**Kick-off: recoil starter housing for a small petrol chainsaw**

Repair shops and owners of our 40 cm³ saw need a spare for the flywheel side: one assembled unit that guards the fan, lets in cooling air and carries the rope starter. We plan 100,000 a year. Factory cost should stay under €4.00, tooling excluded.

**What it must fit**
- Four M5 socket screws (head 8.5 mm) in one plane. From the flywheel axis, seen from the engine: (65.2, 36.3), (46.3, −95), (−26.8, −91.7) and (−69.7, 25.7) mm.
- The saw's rim contour, 204 × 167 mm, with steps to the interface drawing.
- The flywheel's toothed cup. Teeth stand in opposite pairs, tips at 20 mm radius, roots at 22 mm. Its open edge lies 9 mm outward of the screw plane, its floor 6 mm inward. Drive is clockwise, seen from the engine.
- Whatever engages the teeth stays within 18.5 mm radius when idle and reaches at least 21.5 mm when driving.
- Standard 3 mm braided starter rope.

**Targets**
- Pull length 650 to 850 mm, giving at least 4 flywheel turns.
- Ready to catch the teeth within the first 40 mm of pull.
- A brisk pull is 150 N. The unit must bear 300 N at the handle undamaged.
- The rope rewinds itself. The hand feels 5 to 20 N of return force over the whole stroke.
- A handle for four gloved fingers, at least 75 mm wide.
- Nothing further than 50 mm outward of the screw plane.
- At least 4,000 mm² of open air inlet. No inlet opening may pass a 6 mm rod.
- Mass up to 320 g.
- 10,000 starts, rope excepted.
- Damp sawdust, petrol and chain oil, −20 to 60 °C.

Processes and suppliers are open.

## Design

## What the pull does to the parts

The handle sees 300 N at worst. With the rope wound in, the outer layer lies at 31 mm radius, so the torque is 300 × 31 = 9,300 N mm. It goes through the rotor into the flywheel cup. The return force of 5 to 20 N must hold at both ends of the stroke, where the rope works at different radii.

## Stacking spring, rope and clutch inside 50 mm

From the outer face inward I stack the spring, the rope groove and the clutch, all on one post.

| Choice | Taken | Alternative, and why it loses |
|---|---|---|
| Place of the spring | Under the rotor, in a recess of the cover | Inside the rope drum. The strip covers 0.5 × 3,000 = 1,500 mm² edge-on and needs about as much again to wind, so the drum grows to about 34 mm radius. Even 850 mm of pull then gives only 3.4 turns |
| Drive members | Two opposite pawls | One pawl pushes the post sideways with 9,300 / 12.3 = 756 N; two cancel |
| Bearing | Post moulded with the cover | A steel post is a further piece and operation against the €4.00 aim. The case of one pawl alone, below, still calls for a steel pin inside the moulded post |
| Cover material | Glass-filled polyamide, 1.36 g/cm³ | Die-cast aluminium, 2.7 g/cm³, doubles the heaviest piece at equal walls |
| Spring housing | Recess of the cover under a staked steel lid | A steel cassette lets the spring be changed alone, but adds a pressed pan to the lid that the recess needs anyway |

## Five layers of rope in single file

The drum has 17.5 mm radius. Five layers of 3 mm rope average 25 mm, so 750 mm of pull gives 750 / 25 = 30 rad, or 4.8 turns. The groove is 3.3 mm wide at the drum and 3.6 mm at the lips, too narrow for a second turn to wedge beside the first. The rope is 960 mm long, knots included.

## A return spring that is neither slack nor solid

The strip is 0.5 × 6 mm and 3 m long. Its rate is 206,000 × 6 × 0.5³ / (12 × 3,000) × 2π = 27 N mm per turn. It has 11 turns when free and 18 as fitted:

- Rope home: 7 × 27 / 31 = 6.1 N.
- Rope out: 11.8 × 27 / 19 = 16.8 N.

A strip 5 mm wide would give 6.1 × 5 / 6 = 5.1 N at home, and friction takes more than the 0.1 N to spare. The 6 mm strip leaves 1.1 N for it.

Wound tight on the 14 mm arbor, the strip makes about 23.9 turns. It reaches 22.8 with the rope out, which leaves one turn at best.

A lid of 0.5 mm stainless sheet covers the coils and the outer hook, but not the hook's curled end. Six pins on the recess's ring pass through it and are melted over. The rotor's arbor reaches the spring through the lid's hole, and its disc turns 0.3 mm above the lid at the drum and 0.7 mm at the edge, where the rotor tilts most.

## Pawls that come out only when pulled

Pawls sprung outward would rattle on the running cup. Instead, a wire clip grips a groove in the post and at first stands still. The rotor carries each pawl's peg along a loop of the clip, which pushes it from 11.2 to 14.4 mm radius and swings the pawl by 23 degrees. This takes 54 degrees, or 29 mm of pull. The pegs then drag the clip round. On the way back the clip lags again and folds the pawls.

A nose that used the full 18.5 mm when idle would leave nothing for play. Rotor and heel can each shift by 0.15 mm, and the peg's 0.2 mm swings the nose out by 0.27 mm. The nose therefore ends at 17.7 mm, which makes 18.3 mm at worst.

Each pawl carries 9,300 / (2 × 12.3) = 378 N end-on. Its heel bears on the socket with 378 / (7.4 × 10.8) = 4.7 MPa.

## The post, and the case of one pawl alone

The post is 11.9 mm thick at the rotor's seat, round a 6.3 mm core, so its section modulus is 152 mm³. With both pawls sharing, the rope bends it by 300 × 3.65 / 152 = 7 MPa. With one pawl alone it sees (756 × 16.5 + 300 × 3.65) / 152 = 89 MPa, close to the roughly 100 MPa of moist glass-filled polyamide. The 0.5 mm fillet at the seat about doubles the peak, and at 60 °C the material is weaker, so the sum predicts a break. A steel pin in the core must carry this case. The 0.3 mm of play lets the rotor shift until both pawls bear, but this needs a test.

## Rope exit and handle

The rope leaves through a tower, inclined 15 degrees outward so that the handle leans away from the cover. A rope that turns here 10,000 times would saw into plastic, so a steel eyelet lines the hole. The handle's flat shoulder stops on the tower's end wall. About 17 mm remains between bar and cover. A neck 19 mm shorter would leave 19 × sin 15° = 5 mm less, and a longer one would soon push the handle past the 50 mm limit. Whole gloved fingers still lack room behind the bar. A flatter bar must give it, to be found on a mock-up.

## Air in, fingers out

Bars 1.8 mm wide at 7.3 mm pitch leave 5.5 mm, which draft closes to 5.3 mm. Cross bars stand every 16 mm.

## Pieces and how they are made

At 100,000 a year, moulds and press tools pay for themselves.

| Piece | Material | Process | What it asks of the shape |
|---|---|---|---|
| Fan cover | PA6-GF30 | Injection mould, two slides for the post's groove; rope bore drilled | Draft, post and towers cored from outside |
| Rope rotor | Acetal | Injection mould, two slides for the rope groove | Walls near 2 mm, relieved flange |
| Pawl, 2 | PA6-GF30 | Two-plate mould | One pull direction, cored from below |
| Grip | PA6 | Two-plate mould along the rope axis | Open trough |
| Thrust washer | DC01 steel, nickel plated | Blanked, tumbled | Web wider than its thickness |
| Friction clip | Spring steel wire, blackened | Bent, stress relieved | One plane |
| Rewind spring | Hardened spring strip, blackened | Coiled; ends annealed and hooked | Hook radii of several thicknesses |
| Spring lid | 304 stainless | Blanked, tumbled | Flat; webs wider than its thickness |
| Rope bushing | 304 stainless | Deep drawn, flared in place | Rounded mouths |

Acetal runs well on the polyamide post without a separate bush. Polyamide withstands petrol and oil. Moulding the inclined rope bore would take a further slide, so it is drilled in a jig.

The rope is the only bought part. The screws come with the saw.

## Order of assembly

1. Push the bushing into the tower from inside and flare it.
2. Press the oiled spring into the recess, outer hook round its boss.
3. Lay the lid over its six pins and melt them over.
4. Knot the rope in the rotor and wind it on.
5. Lower the rotor and turn it until its arbor takes the inner hook.
6. Drop in the pawls and washer, then snap on the clip.
7. Wind up two and a half turns, hold, thread the bushing and grip, and knot the rope.

## Check against the brief

| Target | Result | Verdict |
|---|---|---|
| Cost under €4.00 | Moulded post serves it; the spring's lid and the post's pin add to it | Not costed; pieces and assembly to be priced before release |
| Screws and rim | Four 5.8 mm holes on the pattern, seats in one plane; rim 204 × 167 mm | Met; steps to be compared with the interface drawing |
| Room in the cup | Hub 0.9 mm inside the tooth tips; post head 2.2 mm short of the cup floor, but the rope's tail 0.8 mm beyond it | Missed; tail to be shortened |
| Idle within 18.5 mm | 17.7 mm; 18.3 mm with rotor, heel and peg at the end of their play | Met; moulding scatter to be measured |
| Reach 21.5 mm | 22.2 mm free swing; the 22 mm roots stop it sooner | Met |
| 3 mm rope | 3 mm | Met |
| 650 to 850 mm, 4 turns | 750 mm, 4.8 turns | Met |
| Ready within 40 mm | 29 mm | Met |
| 300 N | 7 MPa in the post with both pawls, 89 MPa with one, before the fillet's effect | Missed with one pawl until the post has its pin; the rest to be tested |
| 5 to 20 N return | 6.1 to 16.8 N before friction | To be tested |
| Handle 75 mm | 86 mm; about 17 mm of room behind it | Width met; gloved hold missed, flatter bar to be found on the mock-up |
| 50 mm outward | 48.4 mm, at the grip with its bar parallel to the cover; a turn of 5 degrees exceeds 50 mm | Missed when turned; neck and tower need a key |
| 4,000 mm² of air | About 7,000 mm² estimated | To be measured |
| 6 mm rod | 5.3 mm openings | Met |
| 320 g | About 312 g estimated, without the post's pin | To be weighed |
| 10,000 starts | Steel at the rope exit and under the clip; spring strip at 6 × 11.8 × 27 / (6 × 0.5²) = 1,270 MPa with the rope out | Strip's fatigue to be worked out; all to be tested |
| Environment | Polyamide, acetal, coated or stainless steel | To be tested |

A bare spring could jump out when the rotor is lifted for a new rope, and cut someone. The lid stays on the cover then and holds it in. Two more weak spots remain. The lid is only as safe as its six melted pins, whose hold needs a test. The pawls stop on the horns of the rotor's sockets, or sooner in the teeth, while the clip's wire still presses on their pegs. The pegs can wedge there, and their release needs a test.

The model that follows still has a bar 16 mm thick. Its release waits for the flatter one, the post's pin, a shorter rope tail and a keyed grip.

design.py (build123d, millimetres) builds the pieces and their assembly, and ends with product, the parts list, where each made piece names the folder of its shop programs. Its other words: bodies: what moves as one, the first standing still; joins: how the copies of a body hold; joints: a tree, each at 0 in the pose drawn; holds_by: the pair that keeps a setting, or hand, or load; flexible: thin and springy; stops: copies that meet at the end of a range; couples: gears, screws, belts and cables; followers: pushed along until they touch; springs: their two ends; cables: drawn only; order: each copy with the way it comes from, and how far; show: about six seconds of the product at work; stands: false if it is held, hung or bolted down; mounted: what a wall, door or bench holds; set: formed after fitting; comes_out: pulls right out; pushed: stays until it is moved on; part_of: the larger machine; in_place: wound, tied or threaded where it sits; yearly: how many are made in a year; spec: the ratings, loads, sizes and flows of such a product.

FILE: design.py
"""Recoil starter of a small chainsaw, lying on its outer face: fan cover, rope rotor, two-pawl clutch, rewind spring and grip."""
import math
from functools import cache

from build123d import *


# Fan cover. The rotor turns about z; outlines are corners (x, y), or (x, y, radius) where rounded.
WALL, DRAFT, RIM, FLOOR = 2.5, 1.5, 30, 3.5
EDGE_R = 1.2  # round the outer face
OUTLINE = [(-57.5, 64.5, 3.5), (-80, 44), (-80, 33.5), (-132.5, 33.5), (-127, -44.5, 3), (-123.5, -50, 6), (-123, -58.5),
           (-70.5, -74.5), (-68.5, -98.5, 3.5), (65, -103, 20), (72.5, 64.5, 61.5)]
RIM_STEPS = [(-30, 55, 18.5, 15, 27.5), (-140, -80, 66.5, 56, 23.5), (-140, -30, 44, 70, 28.5)]  # x, y, length, width, height left
SLANT = 4  # of the long bars, the ramp and the rope tower
SLANTED = Rot(Z=SLANT)
RAMP_FOOT, RAMP_ANGLE, RAMP_R, CREST, CREST_W, PANEL = -40, 30, 50, 22.5, 1, 21
HOLES = EAR_HOLE, CORNER_HOLE, SIDE_HOLE, SHELF_HOLE = (65.2, 36.3), (46.3, -95), (-26.8, -91.7), (-69.7, 25.7)  # the saw's own pattern
HOLE_D, HOLE_BOSS_D, TOWER_D, TOWER_TOP = 5.8, 11.5, 15, 24
SEAT_PAD_H = 0.4  # above the rim: all four screw seats meet the saw in one plane
SCREW_WELL_D = 9.6  # for the saw's M5 socket screws (ISO 4762, head 8.5)
EAR, EAR_T, EAR_PAD_D = [(50, 42.5), (50, 5), (69.5, 5), (71.5, 42.5, 3)], 4.5, 10
EAR_POCKET = [(63, 30), (68, 18), (69, 31.5)]
SPUR = (-79.2, 41), (-79.2, 46.5), 1.6  # from, to, width
SHELF, SHELF_TOP = [(-58.5, 66), (-83, 45), (-83, 25), (-67.5, 10, 3), (-54, 11, 11)], 27
POCKET_WALL = (-73, -72.6), (-34, -84.5), 2.2
LUG = (62.5, -23), (67, -23), 5
RIBS = [(*POCKET_WALL, RIM), ((-36, -84), (-29, -86), 1.8, 26), ((64.5, -71.5), (47, -90), 2, RIM), ((-81.5, 32), (-81, 26), 2, RIM),
        ((-57, 33), (-69.5, 16.5), 1.8, 29), ((-61, 27.5), (-60, 14), 1.8, 29), (*LUG, 9)]  # from, to, width, top
FINS = [(*POCKET_WALL, RIM, 35, 1), ((-80.5, 25.5), (-65, 12.5), 3, SHELF_TOP, 37, 4)]  # from, to, width, foot, top, set-back of the far end
FIN_LAND = 1.4
BAR_X, BAR_PITCH, BAR_W, BARS, CROSS_PITCH, CROSS_W, CROSS_BARS = -9.7, 7.3, 1.8, range(-8, 11), 16, 2, range(-5, 4)
GRID = [(-71, 60), (-65.5, -25), (-59.5, -21.5), (-47, -24), (-39, -27.5), (-37, -12), (-12, -30), (-11, -48.5), (-39, -48.5),
        (-53, -56.5), (-63, -54), (-61.5, -74), (-33, -82.5), (-19, -96.2), (37, -98), (62.4, -70), (68.5, 60, 58)]
GRID_OPEN = [(-80, 64), (-80, -99), (-8, -99), (39, -92, 25), (58.5, -70, 25), (63.5, 9, 10), (48.5, 42, 40), (20, 64)]
SKIN = 2.3  # left in the cells outside the open field
GRID_SHUT = (39, -16), (36.7, 16), BAR_PITCH  # two cells beside the spring recess
PAD_CROSSINGS, PAD_D = [(-5, 0), (-5, -4), (-4, 2), (0, -5), (7, -4), (5, -3), (8, -2), (9, 0), (7, 2), (3, 3)], 3.6  # long bar, cross bar
GRID_PADS = [(BAR_X + i * BAR_PITCH - j * CROSS_PITCH * math.tan(math.radians(SLANT)), j * CROSS_PITCH) for i, j in PAD_CROSSINGS]
SMALL_BOSSES, SMALL_BOSS_D, SMALL_BOSS_HOLE, SMALL_BOSS_TOP = [(23, 39.8), (14.2, -49)], 7, 3.6, 6.5
EJECTOR_MARKS, MARK_D, PAD_MARK_D, MARK_DEEP = [(-68.5, -22), (-65, -67), (-55.5, -87.5)], 5, 2.8, 0.25
RING_R, RING_TOP = 39, 8.3
RECESS_R, RECESS_FLOOR, CROWN_R, CROWN, SWELL = RING_R - WALL, 2, 15, 2.5, 1  # the floor swells outward behind the spring, most round the post
ANCHOR, ANCHOR_R, ANCHOR_HOLE, ANCHOR_SLOT, ANCHOR_WALL = (-20.5, -39), 5, 4.5, 1.8, 1.8
HOOK_GAP = [(-21, -26), (-24.5, -31), (-32.5, -30.5), (-32.5, -37), (-30.5, -43), (-25, -42), (-15, -34), (-13, -31)]
HOOK_PAD, HOOK_PAD_D = (-26, -36.5), 20  # thickens the floor behind the hook's end
# Spring lid, on the ring; the cover's pins are drawn as moulded, before they are melted over it
LID_R, LID_T, LID_PIN_R, LID_PIN_D, LID_PIN_H, LID_PINS = RING_R + 1.5, 0.5, (RING_R + RECESS_R) / 2, 2, 1.2, range(30, 360, 60)

# Rope rotor; its disc turns clear of the spring's lid and inside the lid's pins
FLANGE_R, FLANGE_TOP, DISC_R, DISC_Z, DISH_R, DISH_Z = 34, 20, 35, RING_TOP + 0.8, 26, 16.5
DISC_RISE = 0.4  # of the disc's underside toward its edge, for the rotor's tilt
DECK_R, DECK, HUB_R, HUB_TOP, ROTOR_WALL, SLEEVE_TOP = 21, 17.5, 19, 28.3, 2, 29
HORN = [(-15, 14), (-9.8, 13.2), (-10.15, 11)]  # the socket's end, squared off so that the pawl's back lands on it at full swing
BAY = [(-10, 7.2), (-6.9, 5.7), (0, 9.65), (20, 17), (20, 25), (-15, 25), *HORN]
HUB_POCKET, HUB_RIB = [(0, -1), (20, -1), (20, 15), (0, 7.6)], ((9, 13), (15, -3), ROTOR_WALL)
NOTCH_AT, NOTCH_R, NOTCH_DEEP = -60, 12, 0.8
DRUM_R, GROOVE_LOW, GROOVE_W, RELIEF_R = 17.5, DISC_Z + ROTOR_WALL, 3.3, 27.5
GROOVE_HIGH = GROOVE_LOW + GROOVE_W
DRUM_RIBS, DRUM_RIB_W, HUB_CORE, HUB_CORE_D = 6, 1.2, (-14.7, 3.1), 1.8
ARBOR_R, ARBOR_WALL, ARBOR_Z, ARBOR_LEAD, ARBOR_GAP, CATCH_AT = 14, 1.7, RECESS_FLOOR + 0.5, 1.3, 85, 217

# Rope: close on five turns in single file give the stroke
ROPE_D, ROPE_LENGTH, STROKE, ROPE_TURNS, ROPE_HOLE = 3, 960, 750, 5, 3.6
ROPE_Z, ROPE_LEAVES = GROOVE_LOW + GROOVE_W / 2, 279
LAYERS = [DRUM_R + ROPE_D * (k + 0.5) for k in range(ROPE_TURNS)]
KNOT, KNOT_R, KNOT_PITCH = (-12.3, -3.8), 2.6, 2.7
CHUTE_X, CHUTE_R = -13.2, 2  # the wall and the radius round which the rope turns from the knot into the groove
TAIL = [(-11.6, -3.8, 30.5), (-8, -3.4, 35.7), (-4, -2.8, 35.7)]
TURN_PER_MM = math.degrees(ROPE_TURNS / sum(LAYERS))

# Rope tower and bushing, in the slanted frame; the taut rope lies low in the bushing, level with the groove
MOUTH, MOUTH_TILT = (-37.5, -35.4, ROPE_Z + 1), 15
MOUTH_PLANE = Plane(SLANTED * Pos(MOUTH) * Rot(Y=90 - MOUTH_TILT))
ARCH, ARCH_LEGS = [(-32.5, 14, 9.2), (-57, 10.2, 11.3)], 16  # station, height of centre, radius
DOME_Z, DOME_BLEND, DOME = 9.5, 3, [(-52.5, 9.5), (-56.5, 14.5, 3), (-62, 13.2, 12), (-74, 6.5)]
DOME_HOLLOW = [(-55.5, 7), (-58, 11.5, 1.5), (-62, 10.3, 12), (-74, 6.5)]
BUSH_D, BUSH_HEAD_D, BUSH_T = 6.3, 13, 0.46
MOUTH_WALL, MOUTH_D, MOUTH_SINK_D, FLARE_R = 3.5, 6.5, 7.5, 1

# Post, washer, pawls and clip; the post is part of the cover, and the rotor's bore follows its draft
POST_D, POST_TOP, POST_LEAD, PLAY = 11.5, 34, 0.8, 0.3
SEAM_AT, SEAM_W, SEAM_H = 45, 0.3, 0.15  # across the post's head
POST_FOOT_D, POST_BOSS_R, POST_ROOT_R, SEAT = 11.9, 8.4, 1.6, DISC_Z
POST_CORE = [(5.6, -CROWN), (5.4, SEAT - 3.5, 1), (3.2, SEAT - 2.5), (2.7, RIM - 0.5, 1), (0, RIM - 0.5), (0, -CROWN)]
WASHER_D, WASHER_T = 16, 0.91
WASHER_BORE, END_FLOAT, CLIP_GROOVE_D, CLIP_GROOVE_W = POST_D + PLAY, 0.55, 9.7, 1.6
HEEL, HEEL_D, PAWL_TOP, PEG, PEG_D, PEG_H = (-10, 7.2), 7.4, 29.8, (-2.2, 11), 3.3, 3
PAWL_BACK, PAWL_TIP, PAWL_ROOT = [(-9, 10.3), (-3, 15.8), (1.5, 17.4)], [(5.5, 16.87), (6.73, 15.78), (7, 13.9)], (-7.2, 5.6)
DIMPLE, DIMPLE_D, DIMPLE_DEEP = (4.9, 15.1), 2.6, 0.3
HEEL_CORE_D, PAWL_CORE, PAWL_CORE_DEEP = 3.4, ((-5.5, 10.2), (3.2, 14.7), 2), 9.3
PAWL_SWING, CLIP_LAG = 23, 54
WIRE_D, LOOP, LOOP_R = 1.3, (8.8, 11.8), 2.55
CLIP_Z = SLEEVE_TOP + WASHER_T + END_FLOAT + WIRE_D - CLIP_GROOVE_W / 2
JAW_R, PEG_SEAT_R = (CLIP_GROOVE_D + WIRE_D) / 2, (PEG_D + WIRE_D) / 2 + 0.2
# A wire or strip runs round circles (x, y, radius); a negative radius turns right.
CLIP_BENDS = [(-7, 9.3, 0), (*PEG, -PEG_SEAT_R), (*LOOP, -LOOP_R), (0, 0, JAW_R), (-5.5, -5.75, -2), (-LOOP[0], -LOOP[1], LOOP_R),
              (-PEG[0], -PEG[1], PEG_SEAT_R), (0, 0, JAW_R), (7.5, 1.6, -2), (6.4, 3.5, 0)]
CLIP_PRELOAD = 4  # degrees by which the closed loop is bent further, so that the jaws grip the post

STRIP_T, STRIP_W, COILS, FREE_COILS = 0.5, 6, 18, 11
SPRING_Z, EYE_R, COIL_IN, COIL_OUT, HOOK_R, HOOK_AT = RECESS_FLOOR + 0.05, ARBOR_R + 0.85, 18.5, RECESS_R - 0.7, 2.25, CATCH_AT + 4
CURL, CURL_R = (-29, -34.2), 2.4

# Grip, about the bushing's axis from its flat shoulder
GRIP_W, GRIP_T, BAR_LOW, BAR_MID, GRIP_TOP, GRIP_CROWN = 86, 16, 67.5, 76.5, 91.5, 4.5
GRIP_END_BOW, GRIP_EDGE_R = 2.5, 0.8
NECK_D, FUNNEL_D, KNOT_SEAT, KNOT_WELL_D, GRIP_RIBS = 13, 9.6, 5, 9, (-37, -14, 14, 37)
GRIP_SEAT, PULL_WAY = MOUTH_PLANE.offset(-MOUTH_WALL).origin, -MOUTH_PLANE.z_dir
GRIP_PLACE = Pos(GRIP_SEAT) * SLANTED * Rot(Y=-90 - MOUTH_TILT)
LIFT = Vector(0, 0, 18)  # of the cover's outer face, since the grip stands out beyond it
UPRIGHT = (Align.CENTER, Align.CENTER, Align.MIN)


def polar(r, angle):
    return r * math.cos(math.radians(angle)), r * math.sin(math.radians(angle))


def outline(corners, grow=0):
    """A face from its corners, grown or shrunk all round."""
    face = Face(Wire.make_polygon([c[:2] for c in corners]))
    for x, y, r in (c for c in corners if len(c) == 3):
        face = face.fillet_2d(r, [face.vertices().sort_by_distance((x, y, 0))[0]])
    face = Face(face.outer_wire().offset_2d(grow, Kind.INTERSECTION)) if grow else face
    return face if face.normal_at().Z > 0 else -face


def strip(a, b, width):
    """A rectangle of that width from a to b."""
    side = (Vector(b) - Vector(a)).normalized().rotate(Axis.Z, 90) * width / 2
    return Face(Wire.make_polygon([Vector(a) - side, Vector(b) - side, Vector(b) + side, Vector(a) + side]))


def disc(centre, d):
    return Face(Wire.make_circle(d / 2, Plane(origin=centre)))


def drafted(face, top, bottom, angle):
    """A prism that has the face's size at its top: it widens downward, or narrows with a negative angle."""
    prism = Solid.extrude(face.moved(Pos(Z=top)), (0, 0, bottom - top))
    return prism.draft([f for f in prism.faces() if abs(f.normal_at().Z) < 0.5], Plane.XY.offset(top), angle)


def turned(corners):
    """A solid about z from the corners (r, z) of its section."""
    return Solid.revolve(Plane.XZ * outline(corners), 360, Axis.Z)


def straights(bends):
    """The straights (from, to, heading) that lead from each bend's circle to the next."""
    runs = []
    for (x0, y0, r0), (x1, y1, r1) in zip(bends, bends[1:]):
        lean = math.asin(round((r1 - r0) / math.hypot(x1 - x0, y1 - y0), 9))
        heading = math.degrees(math.atan2(y1 - y0, x1 - x0) - lean)
        runs.append((Vector(x0, y0) + polar(r0, heading - 90), Vector(x1, y1) + polar(r1, heading - 90), heading))
    return runs


def centre_line(bends):
    runs = straights(bends)
    with BuildLine() as line:
        for (start, end, heading), after in zip(runs, runs[1:] + [None]):
            if (end - start).length > 0.001:
                Line(start, end)
            if after:
                TangentArc(end, after[0], tangent=polar(1, heading))
    return line.wire()


def above_floor(inner):
    """All that lies above the inner or outer face of the cover's floor: flat, then the ramp, then the panel."""
    slope = math.tan(math.radians(RAMP_ANGLE))
    if inner:
        crest = RAMP_FOOT - (CREST - FLOOR) / slope
        corners = [(crest - 1.5 * CREST_W, PANEL), (crest - CREST_W, CREST), (crest, CREST), (RAMP_FOOT, FLOOR, RAMP_R)]
    else:
        foot = RAMP_FOOT - FLOOR * math.tan(math.radians(RAMP_ANGLE / 2))
        corners = [(foot - (PANEL - WALL) / slope, PANEL - WALL, 4), (foot, 0, RAMP_R + FLOOR)]
    with BuildPart() as space:
        with BuildSketch(Plane(SLANTED * Plane.XZ.location)):
            add(outline([(-150, corners[0][1]), *corners, (100, corners[-1][1]), (100, 50), (-150, 50)]))
        extrude(amount=130, both=True)
    return space.part


def rope_tower(hollow):
    """The tower or its hollow: a tapering arch that ends at the bushing and seats the grip, and a dome over the grip's neck."""
    inset, dome = (WALL, DOME_HOLLOW) if hollow else (0, DOME)
    middle = SLANTED * Pos(Y=MOUTH[1])
    with BuildPart() as tower:
        for station, height, r in ARCH:
            with BuildSketch(Plane(middle * Pos(station, 0, height) * Plane.YZ.location)):
                with BuildLine():
                    arch = CenterArc((0, 0), r - inset, 3, 174)
                    Polyline(arch @ 1, arch @ 1 + (arch % 1) * ARCH_LEGS, arch @ 0 - (arch % 0) * ARCH_LEGS, arch @ 0)
                make_face()
        loft(ruled=True)
        split(bisect_by=MOUTH_PLANE.offset(-MOUTH_WALL if hollow else 0), keep=Keep.BOTTOM)
        if not hollow:
            fillet(tower.faces().sort_by(Axis.X)[-1].edges().sort_by(Axis.Z)[1:], 1.2)
        plane = Plane(middle * Pos(Z=DOME_Z) * Rot(X=-90))
        with BuildSketch(plane):
            add(outline([(dome[0][0], 0), *dome, (dome[-1][0], 0)]))
        revolve(axis=Axis(plane.origin, plane.x_dir))
        if not hollow:
            fillet(tower.edges(Select.NEW).filter_by(lambda e: e.geom_type == GeomType.BSPLINE and e.center().Z > 0 and e.center().X < DOME[0][0] + 3), DOME_BLEND)
    return tower.part


def rope_bore():
    """The bushing's seat, countersunk outside for its flare"""
    r, mouth = MOUTH_D / 2, MOUTH_SINK_D / 2
    return turned([(0, 0), (0, -MOUTH_WALL), (mouth, -MOUTH_WALL), (r, mouth - r - MOUTH_WALL), (r, 0)]).moved(MOUTH_PLANE.location)


def bearing_post():
    """A boss that is blended into the floor, the drafted shank, the clip's groove, and a head whose cone spreads the clip."""
    r, neck, toe = POST_D / 2, CLIP_GROOVE_D / 2, POST_BOSS_R + POST_ROOT_R + 0.5
    low, high = CLIP_Z - CLIP_GROOVE_W / 2, CLIP_Z + CLIP_GROOVE_W / 2
    with BuildPart() as post:
        add(turned([(0, 1), (toe, 1), (toe, RECESS_FLOOR), (POST_BOSS_R + 0.1, RECESS_FLOOR, POST_ROOT_R), (POST_BOSS_R, SEAT), (POST_FOOT_D / 2, SEAT, 0.5),
                    (r, low), (neck, low), (neck, high), (r, high), (r, POST_TOP - 1.5 * POST_LEAD), (r - POST_LEAD, POST_TOP), (0, POST_TOP)]))
        add(turned(POST_CORE), mode=Mode.SUBTRACT)
        with Locations(Pos(Z=POST_TOP) * Rot(Z=SEAM_AT)):
            Box(POST_D - 2.2 * POST_LEAD, SEAM_W, SEAM_H, align=UPRIGHT)
    return post.part


@cache
def cover_outside():
    """The cover's outer form, filled up to the rim."""
    with BuildPart() as outside:
        add(drafted(outline(OUTLINE), RIM, -1, -DRAFT))
        add(above_floor(inner=False), mode=Mode.INTERSECT)
        underside = outside.faces().filter_by(lambda f: f.normal_at().Z < -0.5)
        fillet(Shell(underside).edges().filter_by(lambda e: sum(e in f.edges() for f in underside) == 1), EDGE_R)
        add([drafted(face, RIM, RIM - EAR_T, -DRAFT) for face in (outline(EAR), strip(*SPUR))])
        add(turned([(0, -CROWN), (CROWN_R, -CROWN), (RECESS_R, -SWELL), (RING_R, WALL), (0, WALL)]))
        add(drafted(disc(HOOK_PAD, HOOK_PAD_D), WALL, RECESS_FLOOR - WALL, -10))
        # Hollows behind the post, the shelf, the screw towers and the rope tower
        add(turned(POST_CORE), mode=Mode.SUBTRACT)
        add(drafted((outline(SHELF, -WALL) & outline(OUTLINE, -WALL - 0.5)).face(), SHELF_TOP - WALL, 0, 1), mode=Mode.SUBTRACT)
        add([drafted(disc(p, SCREW_WELL_D), TOWER_TOP - WALL, -1, 0.8) for p in (CORNER_HOLE, SIDE_HOLE)], mode=Mode.SUBTRACT)
        add(rope_tower(hollow=True), mode=Mode.SUBTRACT)
    return outside.part


def cover_room():
    """The room inside the cover, round all that stands on its floor."""
    with BuildPart() as room:
        add(drafted(outline(OUTLINE, -WALL), RIM, 0, -DRAFT))
        add(above_floor(inner=True), mode=Mode.INTERSECT)
        rounds = [((0, 0), 2 * RING_R, RING_TOP), (ANCHOR, 2 * (ANCHOR_R + ANCHOR_SLOT + ANCHOR_WALL), RING_TOP),
                  *[(p, TOWER_D, TOWER_TOP) for p in (CORNER_HOLE, SIDE_HOLE)], *[(p, HOLE_BOSS_D, RIM) for p in HOLES[1:]],
                  *[(p, SMALL_BOSS_D, SMALL_BOSS_TOP) for p in SMALL_BOSSES]]
        add([drafted(disc(p, d), top, 1, 1) for p, d, top in rounds], mode=Mode.SUBTRACT)
        add(drafted(outline(SHELF), SHELF_TOP, 1, 1), mode=Mode.SUBTRACT)
        add([drafted(strip(a, b, width), top, 1, 0.6) for a, b, width, top in RIBS], mode=Mode.SUBTRACT)
        add(rope_tower(hollow=False), mode=Mode.SUBTRACT)
    return room.part


def air_grid():
    """The cells between the bars; a cell that would be a sliver stays shut"""
    slope = math.tan(math.radians(RAMP_ANGLE))
    with BuildSketch() as grid:
        add(outline(GRID))
        with Locations(*[SLANTED * Pos(X=BAR_X + i * BAR_PITCH) for i in BARS]):
            Rectangle(BAR_W, 240, mode=Mode.SUBTRACT)
        with Locations(*[(0, j * CROSS_PITCH) for j in CROSS_BARS]):
            Rectangle(200, CROSS_W, mode=Mode.SUBTRACT)
        with Locations(*GRID_PADS):
            Circle(PAD_D / 2, mode=Mode.SUBTRACT)
        add([outline(SHELF, 0.6), strip(*GRID_SHUT), strip(Vector(LUG[0]) - (0.3, 0), LUG[1], LUG[2] + 0.6), disc((0, 0), 2 * RING_R + 0.6), *[disc(p, TOWER_D + 1.5) for p in (CORNER_HOLE, SIDE_HOLE)],
             *[disc(p, SMALL_BOSS_D + 0.4) for p in SMALL_BOSSES]], mode=Mode.SUBTRACT)
    with BuildPart() as cells:
        floors = {f: FLOOR + max(0, RAMP_FOOT - f.center().X) * slope for f in grid.faces() if f.area > 0.7 * f.outer_wire().length}
        add([drafted(f, z + 5, z - 10, -0.6) for f, z in floors.items()])
        with BuildSketch(Plane.XY.offset(SKIN)):
            Rectangle(200, 240)
            add(outline(GRID_OPEN), mode=Mode.SUBTRACT)
        extrude(amount=-10, mode=Mode.SUBTRACT)
    return cells.part

@cache
def make_fan_cover():
    with BuildSketch() as spring_recess:
        Circle(RECESS_R)
        add([disc(ANCHOR, 2 * (ANCHOR_R + ANCHOR_SLOT)), outline(HOOK_GAP)])
    with BuildPart() as cover:
        add(cover_outside())
        add([cover_room(), air_grid()], mode=Mode.SUBTRACT)
        # Spring recess, with the post, the boss for the spring's outer hook and the pins for the lid
        add(drafted(spring_recess.face(), RING_TOP, RECESS_FLOOR, -1), mode=Mode.SUBTRACT)
        add([bearing_post(), drafted(disc(ANCHOR, 2 * ANCHOR_R - 0.24), RING_TOP, RECESS_FLOOR, 1)])
        add([drafted(disc(polar(LID_PIN_R, a), LID_PIN_D), RING_TOP + LID_T + LID_PIN_H, RING_TOP - 1, 1) for a in LID_PINS])
        # Fins and steps by which the rim meets the saw
        for a, b, width, foot, top, set_back in FINS:
            way = (Vector(b) - a).normalized()
            loft([strip(a, b, width).moved(Pos(Z=foot)), strip(way * 0.5 + a, way * -set_back + b, FIN_LAND).moved(Pos(Z=top))], ruled=True)
        for x, y, length, width, height in RIM_STEPS:
            add(drafted(strip((x, y + width / 2), (x + length, y + width / 2), width), RIM, height, -5), mode=Mode.SUBTRACT)
        for places, d in (([EAR_HOLE], EAR_PAD_D), (HOLES[1:], HOLE_BOSS_D)):
            with Locations(*[(*p, RIM) for p in places]):
                Cone(d / 2, (d - SEAT_PAD_H) / 2, SEAT_PAD_H, align=UPRIGHT)
        add(drafted(outline(EAR_POCKET), RIM, RIM - WALL, -DRAFT), mode=Mode.SUBTRACT)
        marks = Compound([drafted(disc(p, d), RIM, 0, -0.3) for places, d in ((EJECTOR_MARKS, MARK_D), (GRID_PADS, PAD_MARK_D)) for p in places])
        add(marks & above_floor(inner=True).moved(Pos(Z=-MARK_DEEP)), mode=Mode.SUBTRACT)
        for places, d, top, bottom in ((HOLES, HOLE_D, RIM, TOWER_TOP - WALL), (SMALL_BOSSES, SMALL_BOSS_HOLE, SMALL_BOSS_TOP, WALL),
                                       ([ANCHOR], ANCHOR_HOLE, RING_TOP, WALL)):
            with Locations(*[(*p, top + 1) for p in places]):
                Hole(d / 2, top + 1 - bottom)
        add(rope_bore(), mode=Mode.SUBTRACT)
    return cover.part

def rotor_hub():
    """Two blocks, each with a pawl's socket and a pocket; one pocket takes the knot, the other has a rib."""
    with BuildSketch() as blocks:
        Circle(HUB_R)
        Circle(POST_D / 2 + 1, mode=Mode.SUBTRACT)
        with PolarLocations(0, 2):
            add(outline(BAY), mode=Mode.SUBTRACT)
    with BuildSketch() as pockets:
        with PolarLocations(0, 2):
            add(outline(HUB_POCKET))
        Circle(HUB_R - ROTOR_WALL, mode=Mode.INTERSECT)
        add([disc((0, 0), WASHER_D + 0.3), strip(*HUB_RIB)], mode=Mode.SUBTRACT)
        fillet(pockets.vertices(), 0.7)
    with BuildPart() as hub:
        add(drafted(blocks.face(), HUB_TOP, DECK, 0.6))
        add([drafted(f, HUB_TOP, DECK, -0.6) for f in pockets.faces()], mode=Mode.SUBTRACT)
        add([drafted(disc(Vector(HEEL) * side, HEEL_D + PLAY), HUB_TOP, DECK, -0.6) for side in (1, -1)], mode=Mode.SUBTRACT)
    return hub.part


def rotor_arbor():
    """An open ring whose cone centres the spring's eye; the inner hook drops into its gap, and its round end catches the hook"""
    with BuildSketch() as ring:
        with BuildLine():
            middle = CenterArc((0, 0), ARBOR_R - ARBOR_WALL / 2, CATCH_AT, 360 - ARBOR_GAP)
        SlotArc(middle, ARBOR_WALL)
    with BuildPart() as arbor:
        add(drafted(ring.face(), DISC_Z, ARBOR_Z, -0.6))
        add(turned([(0, ARBOR_Z), (ARBOR_R - ARBOR_LEAD, ARBOR_Z), (ARBOR_R + ARBOR_LEAD, ARBOR_Z + 2.4 * ARBOR_LEAD), (ARBOR_R + ARBOR_LEAD, DISC_Z), (0, DISC_Z)]),
            mode=Mode.INTERSECT)
    return arbor.part


def rope_chute():
    """One rounded passage from the knot's pocket to a bell mouth in the groove; a window under it lets the mould round its bend"""
    mouth, back = CHUTE_X - CHUTE_R, CHUTE_X + ROPE_HOLE
    with BuildPart() as chute:
        with BuildSketch(Plane.XZ.offset(-KNOT[1])):
            add(outline([(CHUTE_X, DECK), (CHUTE_X, GROOVE_HIGH, CHUTE_R), (mouth - 0.5, GROOVE_HIGH), (mouth - 0.5, GROOVE_LOW),
                         (back, GROOVE_LOW, CHUTE_R + GROOVE_W), (back, DECK)]))
            add(strip((mouth + CHUTE_R / 2, DISC_Z), (mouth + CHUTE_R / 2, ROPE_Z), CHUTE_R))
        extrude(amount=ROPE_HOLE / 2, both=True)
        with BuildSketch(Plane.XY.offset(GROOVE_LOW)):
            with Locations((mouth, KNOT[1])):
                Rectangle(2 * CHUTE_R, ROPE_HOLE + 3 * CHUTE_R, align=(Align.MAX, Align.CENTER))
                with GridLocations(0, ROPE_HOLE + 4 * CHUTE_R, 1, 2):
                    Circle(2 * CHUTE_R, mode=Mode.SUBTRACT)
        extrude(amount=GROOVE_W)
    return chute.part


def make_rope_rotor():
    bore, foot, sleeve, web, lean = (POST_D + PLAY) / 2, (POST_FOOT_D + PLAY) / 2, WASHER_D / 2, DECK - WALL, 0.1  # lean: the draft of a wall
    hollow, drum, lip = ARBOR_R - ARBOR_WALL, DRUM_R - ROTOR_WALL, FLANGE_R - NOTCH_DEEP
    relief_low, relief_high = GROOVE_HIGH + ROTOR_WALL, FLANGE_TOP - ROTOR_WALL
    with BuildPart() as rotor:
        # Sleeve, the arbor's root, drum, disc, the rope's groove, a relief that cores out the flange, and the dished face
        add(turned([
            (foot, SEAT + 0.5), (foot + 0.5, SEAT), (sleeve, SEAT), (sleeve + lean, web, 0.5), (hollow - 2 * lean, web, 0.5), (hollow - lean, DISC_Z),
            (ARBOR_R, DISC_Z), (ARBOR_R + lean, web), (drum - lean, web), (drum, DISC_Z), (DRUM_R, DISC_Z), (DISC_R, DISC_Z + DISC_RISE), (DISC_R, GROOVE_LOW - 0.6, 0.5),
            (lip, GROOVE_LOW - 1.5 * lean), (DRUM_R, GROOVE_LOW), (DRUM_R, GROOVE_HIGH), (lip, GROOVE_HIGH + 1.5 * lean, 0.8), (lip, relief_low),
            (RELIEF_R, relief_low + lean), (RELIEF_R, relief_high - lean), (FLANGE_R, relief_high, 0.5),
            (FLANGE_R, FLANGE_TOP, 0.5), (DISH_R, FLANGE_TOP, 4), (DISH_R - ROTOR_WALL, DISH_Z, 1), (DECK_R, DISH_Z), (DECK_R - lean, DECK),
            (sleeve + lean, DECK), (sleeve - lean, SLEEVE_TOP), (bore, SLEEVE_TOP)]))
        add([rotor_hub(), rotor_arbor()])
        # Core holes under the horns, and ribs that keep the inner coils down
        add([drafted(disc(Vector(HUB_CORE) * side, HUB_CORE_D), HUB_TOP - ROTOR_WALL, DISC_Z, 0.3) for side in (1, -1)], mode=Mode.SUBTRACT)
        with PolarLocations(0, DRUM_RIBS, 18):
            add(drafted(strip((ARBOR_R - 1, 0), (DRUM_R - 1, 0), DRUM_RIB_W), web, DISC_Z, -0.6))
        # The rope's way from the knot to the groove, in a block between sleeve and drum
        between = turned([(sleeve - 0.5, web + 0.5), (sleeve - 0.5, GROOVE_HIGH), (hollow, DISC_Z), (drum + 0.5, DISC_Z), (drum + 0.5, web + 0.5)])
        add(drafted(strip((-DRUM_R, KNOT[1]), (0, KNOT[1]), ROPE_HOLE + 2 * ARBOR_WALL), DECK, DISC_Z + 0.6, -1) & between)
        add(rope_chute(), mode=Mode.SUBTRACT)
        # Shallow notch in the upper flange
        with Locations((*polar(lip + NOTCH_R, NOTCH_AT), FLANGE_TOP)):
            Hole(NOTCH_R, ROTOR_WALL + 0.5)
    return rotor.part


def make_pawl():
    """About the axis of its heel."""
    height = PAWL_TOP - DECK
    with BuildSketch() as plan:
        with BuildLine():
            ThreePointArc(*PAWL_BACK)
            Line(PAWL_BACK[-1], PAWL_TIP[0])
            ThreePointArc(*PAWL_TIP)
            Polyline(PAWL_TIP[-1], PAWL_ROOT, PAWL_BACK[0])
        make_face()
        add(disc(HEEL, HEEL_D))
    with BuildPart() as pawl:
        add(drafted(plan.face(), height, 0, -0.6))
        with Locations((*PEG, height)):
            Cylinder(PEG_D / 2, PEG_H, align=UPRIGHT)
        fillet(pawl.edges().sort_by(Axis.Z)[-1], 0.5)
        with Locations((*DIMPLE, height)):
            Hole(DIMPLE_D / 2, DIMPLE_DEEP)
        # Cored from below
        add([drafted(face, PAWL_CORE_DEEP, 0, 1) for face in (disc(HEEL, HEEL_CORE_D), strip(*PAWL_CORE))], mode=Mode.SUBTRACT)
    return pawl.part.transformed(offset=-Vector(HEEL))


def make_thrust_washer():
    with BuildPart() as washer:
        with BuildSketch():
            Circle(WASHER_D / 2)
            Circle(WASHER_BORE / 2, mode=Mode.SUBTRACT)
        extrude(amount=WASHER_T)
    return washer.part


def make_friction_clip():
    path = centre_line(CLIP_BENDS)
    with BuildPart() as clip:
        with BuildSketch(path ^ 0):
            Circle(WIRE_D / 2)
        sweep(path=path)
    return clip.part


def spring_bends():
    """Inner hook, an eye that hugs the arbor, half turns that widen evenly, outer hook and end curl."""
    hook = polar(EYE_R - HOOK_R, HOOK_AT)
    tip = Vector(hook) + polar(HOOK_R, HOOK_AT - 160) + polar(0.6, HOOK_AT + 110)
    radii = [EYE_R, EYE_R, *[COIL_IN + (COIL_OUT - COIL_IN) * k / (2 * COILS - 2) for k in range(2 * COILS - 1)]]
    coils = [(*polar((a - b) / 2 * (-1) ** k, HOOK_AT), (a + b) / 2) for k, (a, b) in enumerate(zip(radii, radii[1:]))]
    return [(tip.X, tip.Y, 0), (*hook, HOOK_R), *coils, (*ANCHOR, -ANCHOR_R - STRIP_T / 2), (*CURL, CURL_R), (CURL[0] - CURL_R, CURL[1] - 0.5, 0)]


def make_rewind_spring():
    path = centre_line(spring_bends())
    with BuildPart() as spring:
        with BuildSketch(Plane(path @ 0, x_dir=(0, 0, 1), z_dir=path % 0)):
            Rectangle(STRIP_W, STRIP_T)
        sweep(path=path)
    return spring.part


def make_spring_lid():
    """Holds down the coils and the outer hook; the rotor's arbor reaches the spring through its hole."""
    with BuildPart() as lid:
        with BuildSketch():
            Circle(LID_R)
            add(disc(ANCHOR, 2 * (ANCHOR_R + ANCHOR_SLOT + ANCHOR_WALL)))
            Circle(ARBOR_R + 1, mode=Mode.SUBTRACT)
            add([disc(polar(LID_PIN_R, a), LID_PIN_D + PLAY) for a in LID_PINS], mode=Mode.SUBTRACT)
        extrude(amount=LID_T)
    return lid.part


def make_rope_bushing(flared=True):
    """An eyelet with a rolled head, from the face that it bears on; after fitting, its other end is flared on a radius, edge away from the rope."""
    r, curl, knee = BUSH_D / 2, (BUSH_HEAD_D - BUSH_D - 2 * BUSH_T) / 4, FLARE_R - MOUTH_WALL
    with BuildPart() as bushing:
        with BuildSketch(Plane.XZ):
            with BuildLine():
                heads = [CenterArc((r + curl, 0), curl + t, 0, 180) for t in (0, BUSH_T)]
                ends = [CenterArc((r + FLARE_R, knee), FLARE_R + t, 180, 90) if flared else PolarLine((r - t, knee), 2.2 * FLARE_R, -90) for t in (0, BUSH_T)]
                for head, end in zip(heads, ends):
                    Line(head @ 1, end @ 0)
                Line(heads[0] @ 0, heads[1] @ 0)
                Line(ends[0] @ 1, ends[1] @ 1)
            make_face()
        revolve()
    return bushing.part


@cache
def grip_outside():
    """A T whose bar is widest at BAR_MID."""
    half, side = GRIP_W / 2, GRIP_T / 2
    with BuildPart() as outside:
        with BuildSketch(Plane.XZ):
            add(outline([(0.5 - side, BAR_LOW, 6.5), (side - 0.5, BAR_LOW, 6.5), (side, BAR_MID), (side - 0.5, GRIP_TOP + 1), (0.5 - side, GRIP_TOP + 1), (-side, BAR_MID)]))
        extrude(amount=half + 1, both=True)
        with BuildSketch(Plane.YZ):
            with BuildLine():
                end, high, low = half - GRIP_END_BOW, GRIP_TOP - GRIP_CROWN, 2 * BAR_MID - GRIP_TOP + GRIP_CROWN
                ThreePointArc((end, high), (0, GRIP_TOP), (-end, high))
                for way in (1, -1):
                    ThreePointArc((way * end, high), (way * half, BAR_MID), (way * end, low))
                Line((end, low), (-end, low))
            make_face()
        extrude(amount=GRIP_T, both=True, mode=Mode.INTERSECT)
        fillet(outside.edges().filter_by(Axis.Y, reverse=True), GRIP_EDGE_R)
        add(turned([(0, KNOT_SEAT / 2), (ROPE_HOLE / 2, KNOT_SEAT / 2), (FUNNEL_D / 2, 0), (NECK_D / 2, 0, 0.3), (side - 0.7, BAR_MID - 2), (0, BAR_MID - 2)]))
    return outside.part


def make_grip():
    inner = GRIP_T / 2 - WALL
    with BuildPart() as trough:
        with BuildSketch(Plane.XZ):
            add(outline([(0.4 - inner, BAR_LOW + WALL, 4), (inner - 0.4, BAR_LOW + WALL, 4), (inner, GRIP_TOP + 1), (-inner, GRIP_TOP + 1)]))
        extrude(amount=GRIP_W, both=True)
        add([drafted(strip((-GRIP_T, y), (GRIP_T, y), 1.6), GRIP_TOP + 1, BAR_LOW, 1) for y in GRIP_RIBS], mode=Mode.SUBTRACT)
    with BuildPart() as grip:
        add(grip_outside())
        add(trough.part, mode=Mode.SUBTRACT)
        # The rope's hole and the knot's well
        add(turned([(0, 0), (ROPE_HOLE / 2, 0), (ROPE_HOLE / 2, KNOT_SEAT, 0.8), (KNOT_WELL_D / 2, KNOT_SEAT + 0.3, 0.8), (inner - 0.4, BAR_MID), (0, BAR_MID)]),
            mode=Mode.SUBTRACT)
    return grip.part


def knot(turns):
    """A stopper knot that stands on z = 0, as a stack of rings"""
    with BuildPart() as wraps:
        with Locations(*[Pos(Z=ROPE_D * 0.8 + KNOT_PITCH * k) * Rot(Z=150 * k) * Rot(X=20) for k in range(turns)]):
            Torus(KNOT_R, ROPE_D / 2)
    return wraps.part


def make_rope():
    """The lead through the rotor, the knot and its tail; the turns in the groove are closed rings"""
    r = ROPE_D / 2
    with BuildPart() as rope:
        with Locations((0, 0, ROPE_Z)):
            for layer in LAYERS:
                Torus(layer, r + 0.02)
        with BuildLine() as lead:
            FilletPolyline((-DRUM_R - 1, KNOT[1], ROPE_Z), (*TAIL[0][:2], ROPE_Z), *TAIL, radius=CHUTE_R + r)
        with BuildSketch(lead.line ^ 0):
            Circle(r - 0.05)
        sweep()
        with Locations((*KNOT, DECK)):
            add(knot(4))
    return rope.part


def make_rope_end():
    """The knot in the grip"""
    with BuildPart() as end:
        add(knot(3))
        Cylinder(ROPE_D / 2, 6 * ROPE_D, align=UPRIGHT)
    return end.part


if __name__ == "__main__":
    pawl, lifted = make_pawl(), Pos(LIFT)
    assembly = Compound(children=[
        lifted * make_fan_cover(),  # Fan cover-1
        lifted * MOUTH_PLANE.location * make_rope_bushing(),  # Rope bushing-1
        lifted * Pos(Z=SPRING_Z + STRIP_W / 2) * make_rewind_spring(),  # Rewind spring-1
        lifted * Pos(Z=RING_TOP) * make_spring_lid(),  # Spring lid-1
        lifted * make_rope_rotor(),  # Rope rotor-1
        lifted * make_rope(),  # Rope-1
        *[lifted * Rot(Z=turn) * Pos(*HEEL, DECK) * pawl for turn in (0, 180)],  # Pawl
        lifted * Pos(Z=SLEEVE_TOP) * make_thrust_washer(),  # Thrust washer-1
        lifted * Pos(Z=CLIP_Z) * make_friction_clip(),  # Friction clip-1
        lifted * GRIP_PLACE * make_grip(),  # Grip-1
        lifted * GRIP_PLACE * Pos(Z=KNOT_SEAT + 0.3) * make_rope_end(),  # Rope end-1
    ])

UP, LAG_PULL, SHOW_PULL = [0, 0, 1], CLIP_LAG / TURN_PER_MM, 400
FULL_PULL, CRANKING = 300, 4500  # N at the grip, N mm at the flywheel
product = {
    "name": "Chainsaw recoil starter",
    "yearly": 100000,
    "pieces": {
        "Fan cover": {"folder": "fan_cover", "material": "PA6-GF30", "finish": "#e6e3d8 plastic"},
        "Rope bushing": {"folder": "rope_bushing", "material": "stainless steel 304", "finish": "stainless steel", "set": True},
        "Rewind spring": {"folder": "rewind_spring", "material": "spring steel", "finish": "blackened steel", "flexible": True},
        "Spring lid": {"folder": "spring_lid", "material": "stainless steel 304", "finish": "stainless steel"},
        "Rope rotor": {"folder": "rope_rotor", "material": "acetal (POM)", "finish": "#ebe8e6 plastic"},  # natural and translucent
        "Pawl": {"folder": "pawl", "material": "PA6-GF30", "finish": "black plastic"},
        "Thrust washer": {"folder": "thrust_washer", "material": "steel DC01", "finish": "nickel"},
        "Friction clip": {"folder": "friction_clip", "material": "spring steel", "finish": "blackened steel", "flexible": True},
        "Grip": {"folder": "grip", "material": "PA6", "finish": "black plastic"},
        # Rope, Rope end and the cable between them are one length of polyamide braid, bought once
        "Rope": {"bought": f"braided nylon starter rope {ROPE_D} x {ROPE_LENGTH}", "material": "fabric", "finish": "white fabric", "grams": 5},
        "Rope end": {"bought": "knotted end of the same rope", "material": "fabric", "finish": "white fabric", "grams": 0.5}},
    # Only the spring's outer hook stays with the cover, and the washer is free to turn between rotor and clip
    "bodies": {"cover": ["Fan cover-1", "Rope bushing-1", "Rewind spring-1", "Spring lid-1"], "rotor": ["Rope rotor-1", "Rope-1", "Thrust washer-1"],
               "clip": ["Friction clip-1"], "pawl 1": ["Pawl-1"], "pawl 2": ["Pawl-2"], "grip": ["Grip-1", "Rope end-1"]},
    # The bushing is flared like an eyelet, the cover's pins are melted over the lid, and the rope is held in the rotor by its knot
    "joins": [["Rope bushing-1", "Fan cover-1", "stake"], ["Spring lid-1", "Fan cover-1", "stake"], ["Rope-1", "Rope rotor-1", "linked"]],
    "joints": [
        # The grip's neck pulls right out of the tower; from there only the rope leads it, and stops it when it has run off the rotor
        {"name": "pull", "type": "slide", "on": "cover", "moves": "grip", "at": LIFT + GRIP_SEAT, "axis": PULL_WAY, "range": [0, STROKE], "comes_out": True},
        {"name": "rotor", "type": "hinge", "on": "cover", "moves": "rotor", "at": LIFT + (0, 0, SEAT), "axis": [0, 0, -1]},
        # The clip sits on the post, not on the rotor: its grip there makes it lag until the pegs drag it round
        {"name": "clip lag", "type": "hinge", "on": "rotor", "moves": "clip", "at": LIFT + (0, 0, CLIP_Z), "axis": UP, "range": [0, CLIP_LAG],
         "holds_by": ["Friction clip-1", "Fan cover-1"]},
        # The swing ends on the horn of the socket, before the peg reaches the end of its loop; on the saw, the flywheel's teeth end it sooner
        *[{"name": f"pawl {n}", "type": "hinge", "on": "rotor", "moves": f"pawl {n}", "at": LIFT + Vector(HEEL) * side + (0, 0, DECK), "axis": UP,
           "range": [0, PAWL_SWING]} for n, side in ((1, 1), (2, -1))]],
    # The ratio is the mean of the rope's five layers
    "couples": [{"follows": "rotor", "drive": "pull", "ratio": TURN_PER_MM, "cable": True}],
    "followers": [{"joint": f"pawl {n}", "between": [f"Pawl-{n}", "Friction clip-1"], "pushed": True} for n in (1, 2)],
    "stops": [{"joint": "pull", "at": 0, "between": ["Grip-1", "Fan cover-1"]},
              *[{"joint": f"pawl {n}", "at": PAWL_SWING, "between": [f"Pawl-{n}", "Rope rotor-1"]} for n in (1, 2)]],
    "springs": [{"copy": "Rewind spring-1", "from": ["cover", LIFT + (*spring_bends()[-1][:2], SPRING_Z + STRIP_W / 2)],
                 "to": ["rotor", LIFT + (*spring_bends()[0][:2], SPRING_Z + STRIP_W / 2)]}],

    # The rope's free run: from its last turn on the rotor, off the outer layer, through the bushing to the knot in the grip
    "cables": [{"d": ROPE_D, "finish": "white fabric", "through": [
        *[[body, LIFT + (*polar(LAYERS[-1], a), ROPE_Z), [*polar(1, a - 90), 0]] for body, a in (("rotor", ROPE_LEAVES + 45), ("cover", ROPE_LEAVES))],
        ["cover", LIFT + MOUTH_PLANE.origin, PULL_WAY], ["grip", LIFT + GRIP_SEAT, PULL_WAY], ["grip", LIFT + GRIP_SEAT + PULL_WAY * (KNOT_SEAT + 1), PULL_WAY]]}],
    "order": [{"put": ["Fan cover-1"]},
              {"put": ["Rope bushing-1"], "path": [MOUTH_PLANE.z_dir * 5, [0, 0, 35]]},
              {"put": ["Rewind spring-1"], "from": UP, "travel": 40},  # oiled, pressed out of its winding ring, and let down at this stage
              {"put": ["Spring lid-1"], "from": UP, "travel": 40},  # then the six pins are melted over it
              {"group": "rotor", "steps": [{"put": ["Rope rotor-1"]}, {"put": ["Rope-1"], "in_place": "wound"}]},
              {"put": ["@rotor"], "from": UP, "travel": 40},  # turned until the gap in its arbor finds the spring's hook
              {"put": ["Pawl-1", "Pawl-2"], "from": UP, "travel": 30},
              {"put": ["Thrust washer-1"], "from": UP, "travel": 20},
              {"put": ["Friction clip-1"], "from": UP, "travel": 20},  # the cone of the post's head spreads its jaws
              # The rotor is first wound up by two and a half turns, and held while the rope is led through bushing and grip
              {"put": ["Grip-1"], "from": PULL_WAY, "travel": 100},
              {"put": ["Rope end-1"], "in_place": "tied"}],
    "show": [{"move": {"pull": LAG_PULL, "clip lag": CLIP_LAG}, "seconds": 1.5}, {"move": {"pull": SHOW_PULL}, "seconds": 1.5},
             {"move": {"pull": SHOW_PULL - LAG_PULL, "clip lag": 0}, "seconds": 1}, {"move": {"pull": 0}, "seconds": 2}],
    # The full pull reaches the post through the rotor, and the flywheel through both pawls, end on
    "spec": {"loads": [{"on": "Grip-1", "newtons": FULL_PULL, "way": PULL_WAY},
                       {"on": "Rope rotor-1", "newtons": FULL_PULL, "way": PULL_WAY, "at": LIFT + (DRUM_R, 0, ROPE_Z)},
                       {"on": "Pawl-1", "newtons": FULL_PULL * LAYERS[-1] / (2 * Vector(HEEL).length), "way": Vector(HEEL) - PAWL_TIP[1],
                        "at": LIFT + (*PAWL_TIP[1], (DECK + PAWL_TOP) / 2)}],
             "work": [{"drive": "pull", "by": "arm", "out": "rotor", "travel": STROKE * TURN_PER_MM, "newtons": CRANKING}]},
    "stands": False, "mounted": ["Fan cover-1"], "part_of": "chainsaw",
}
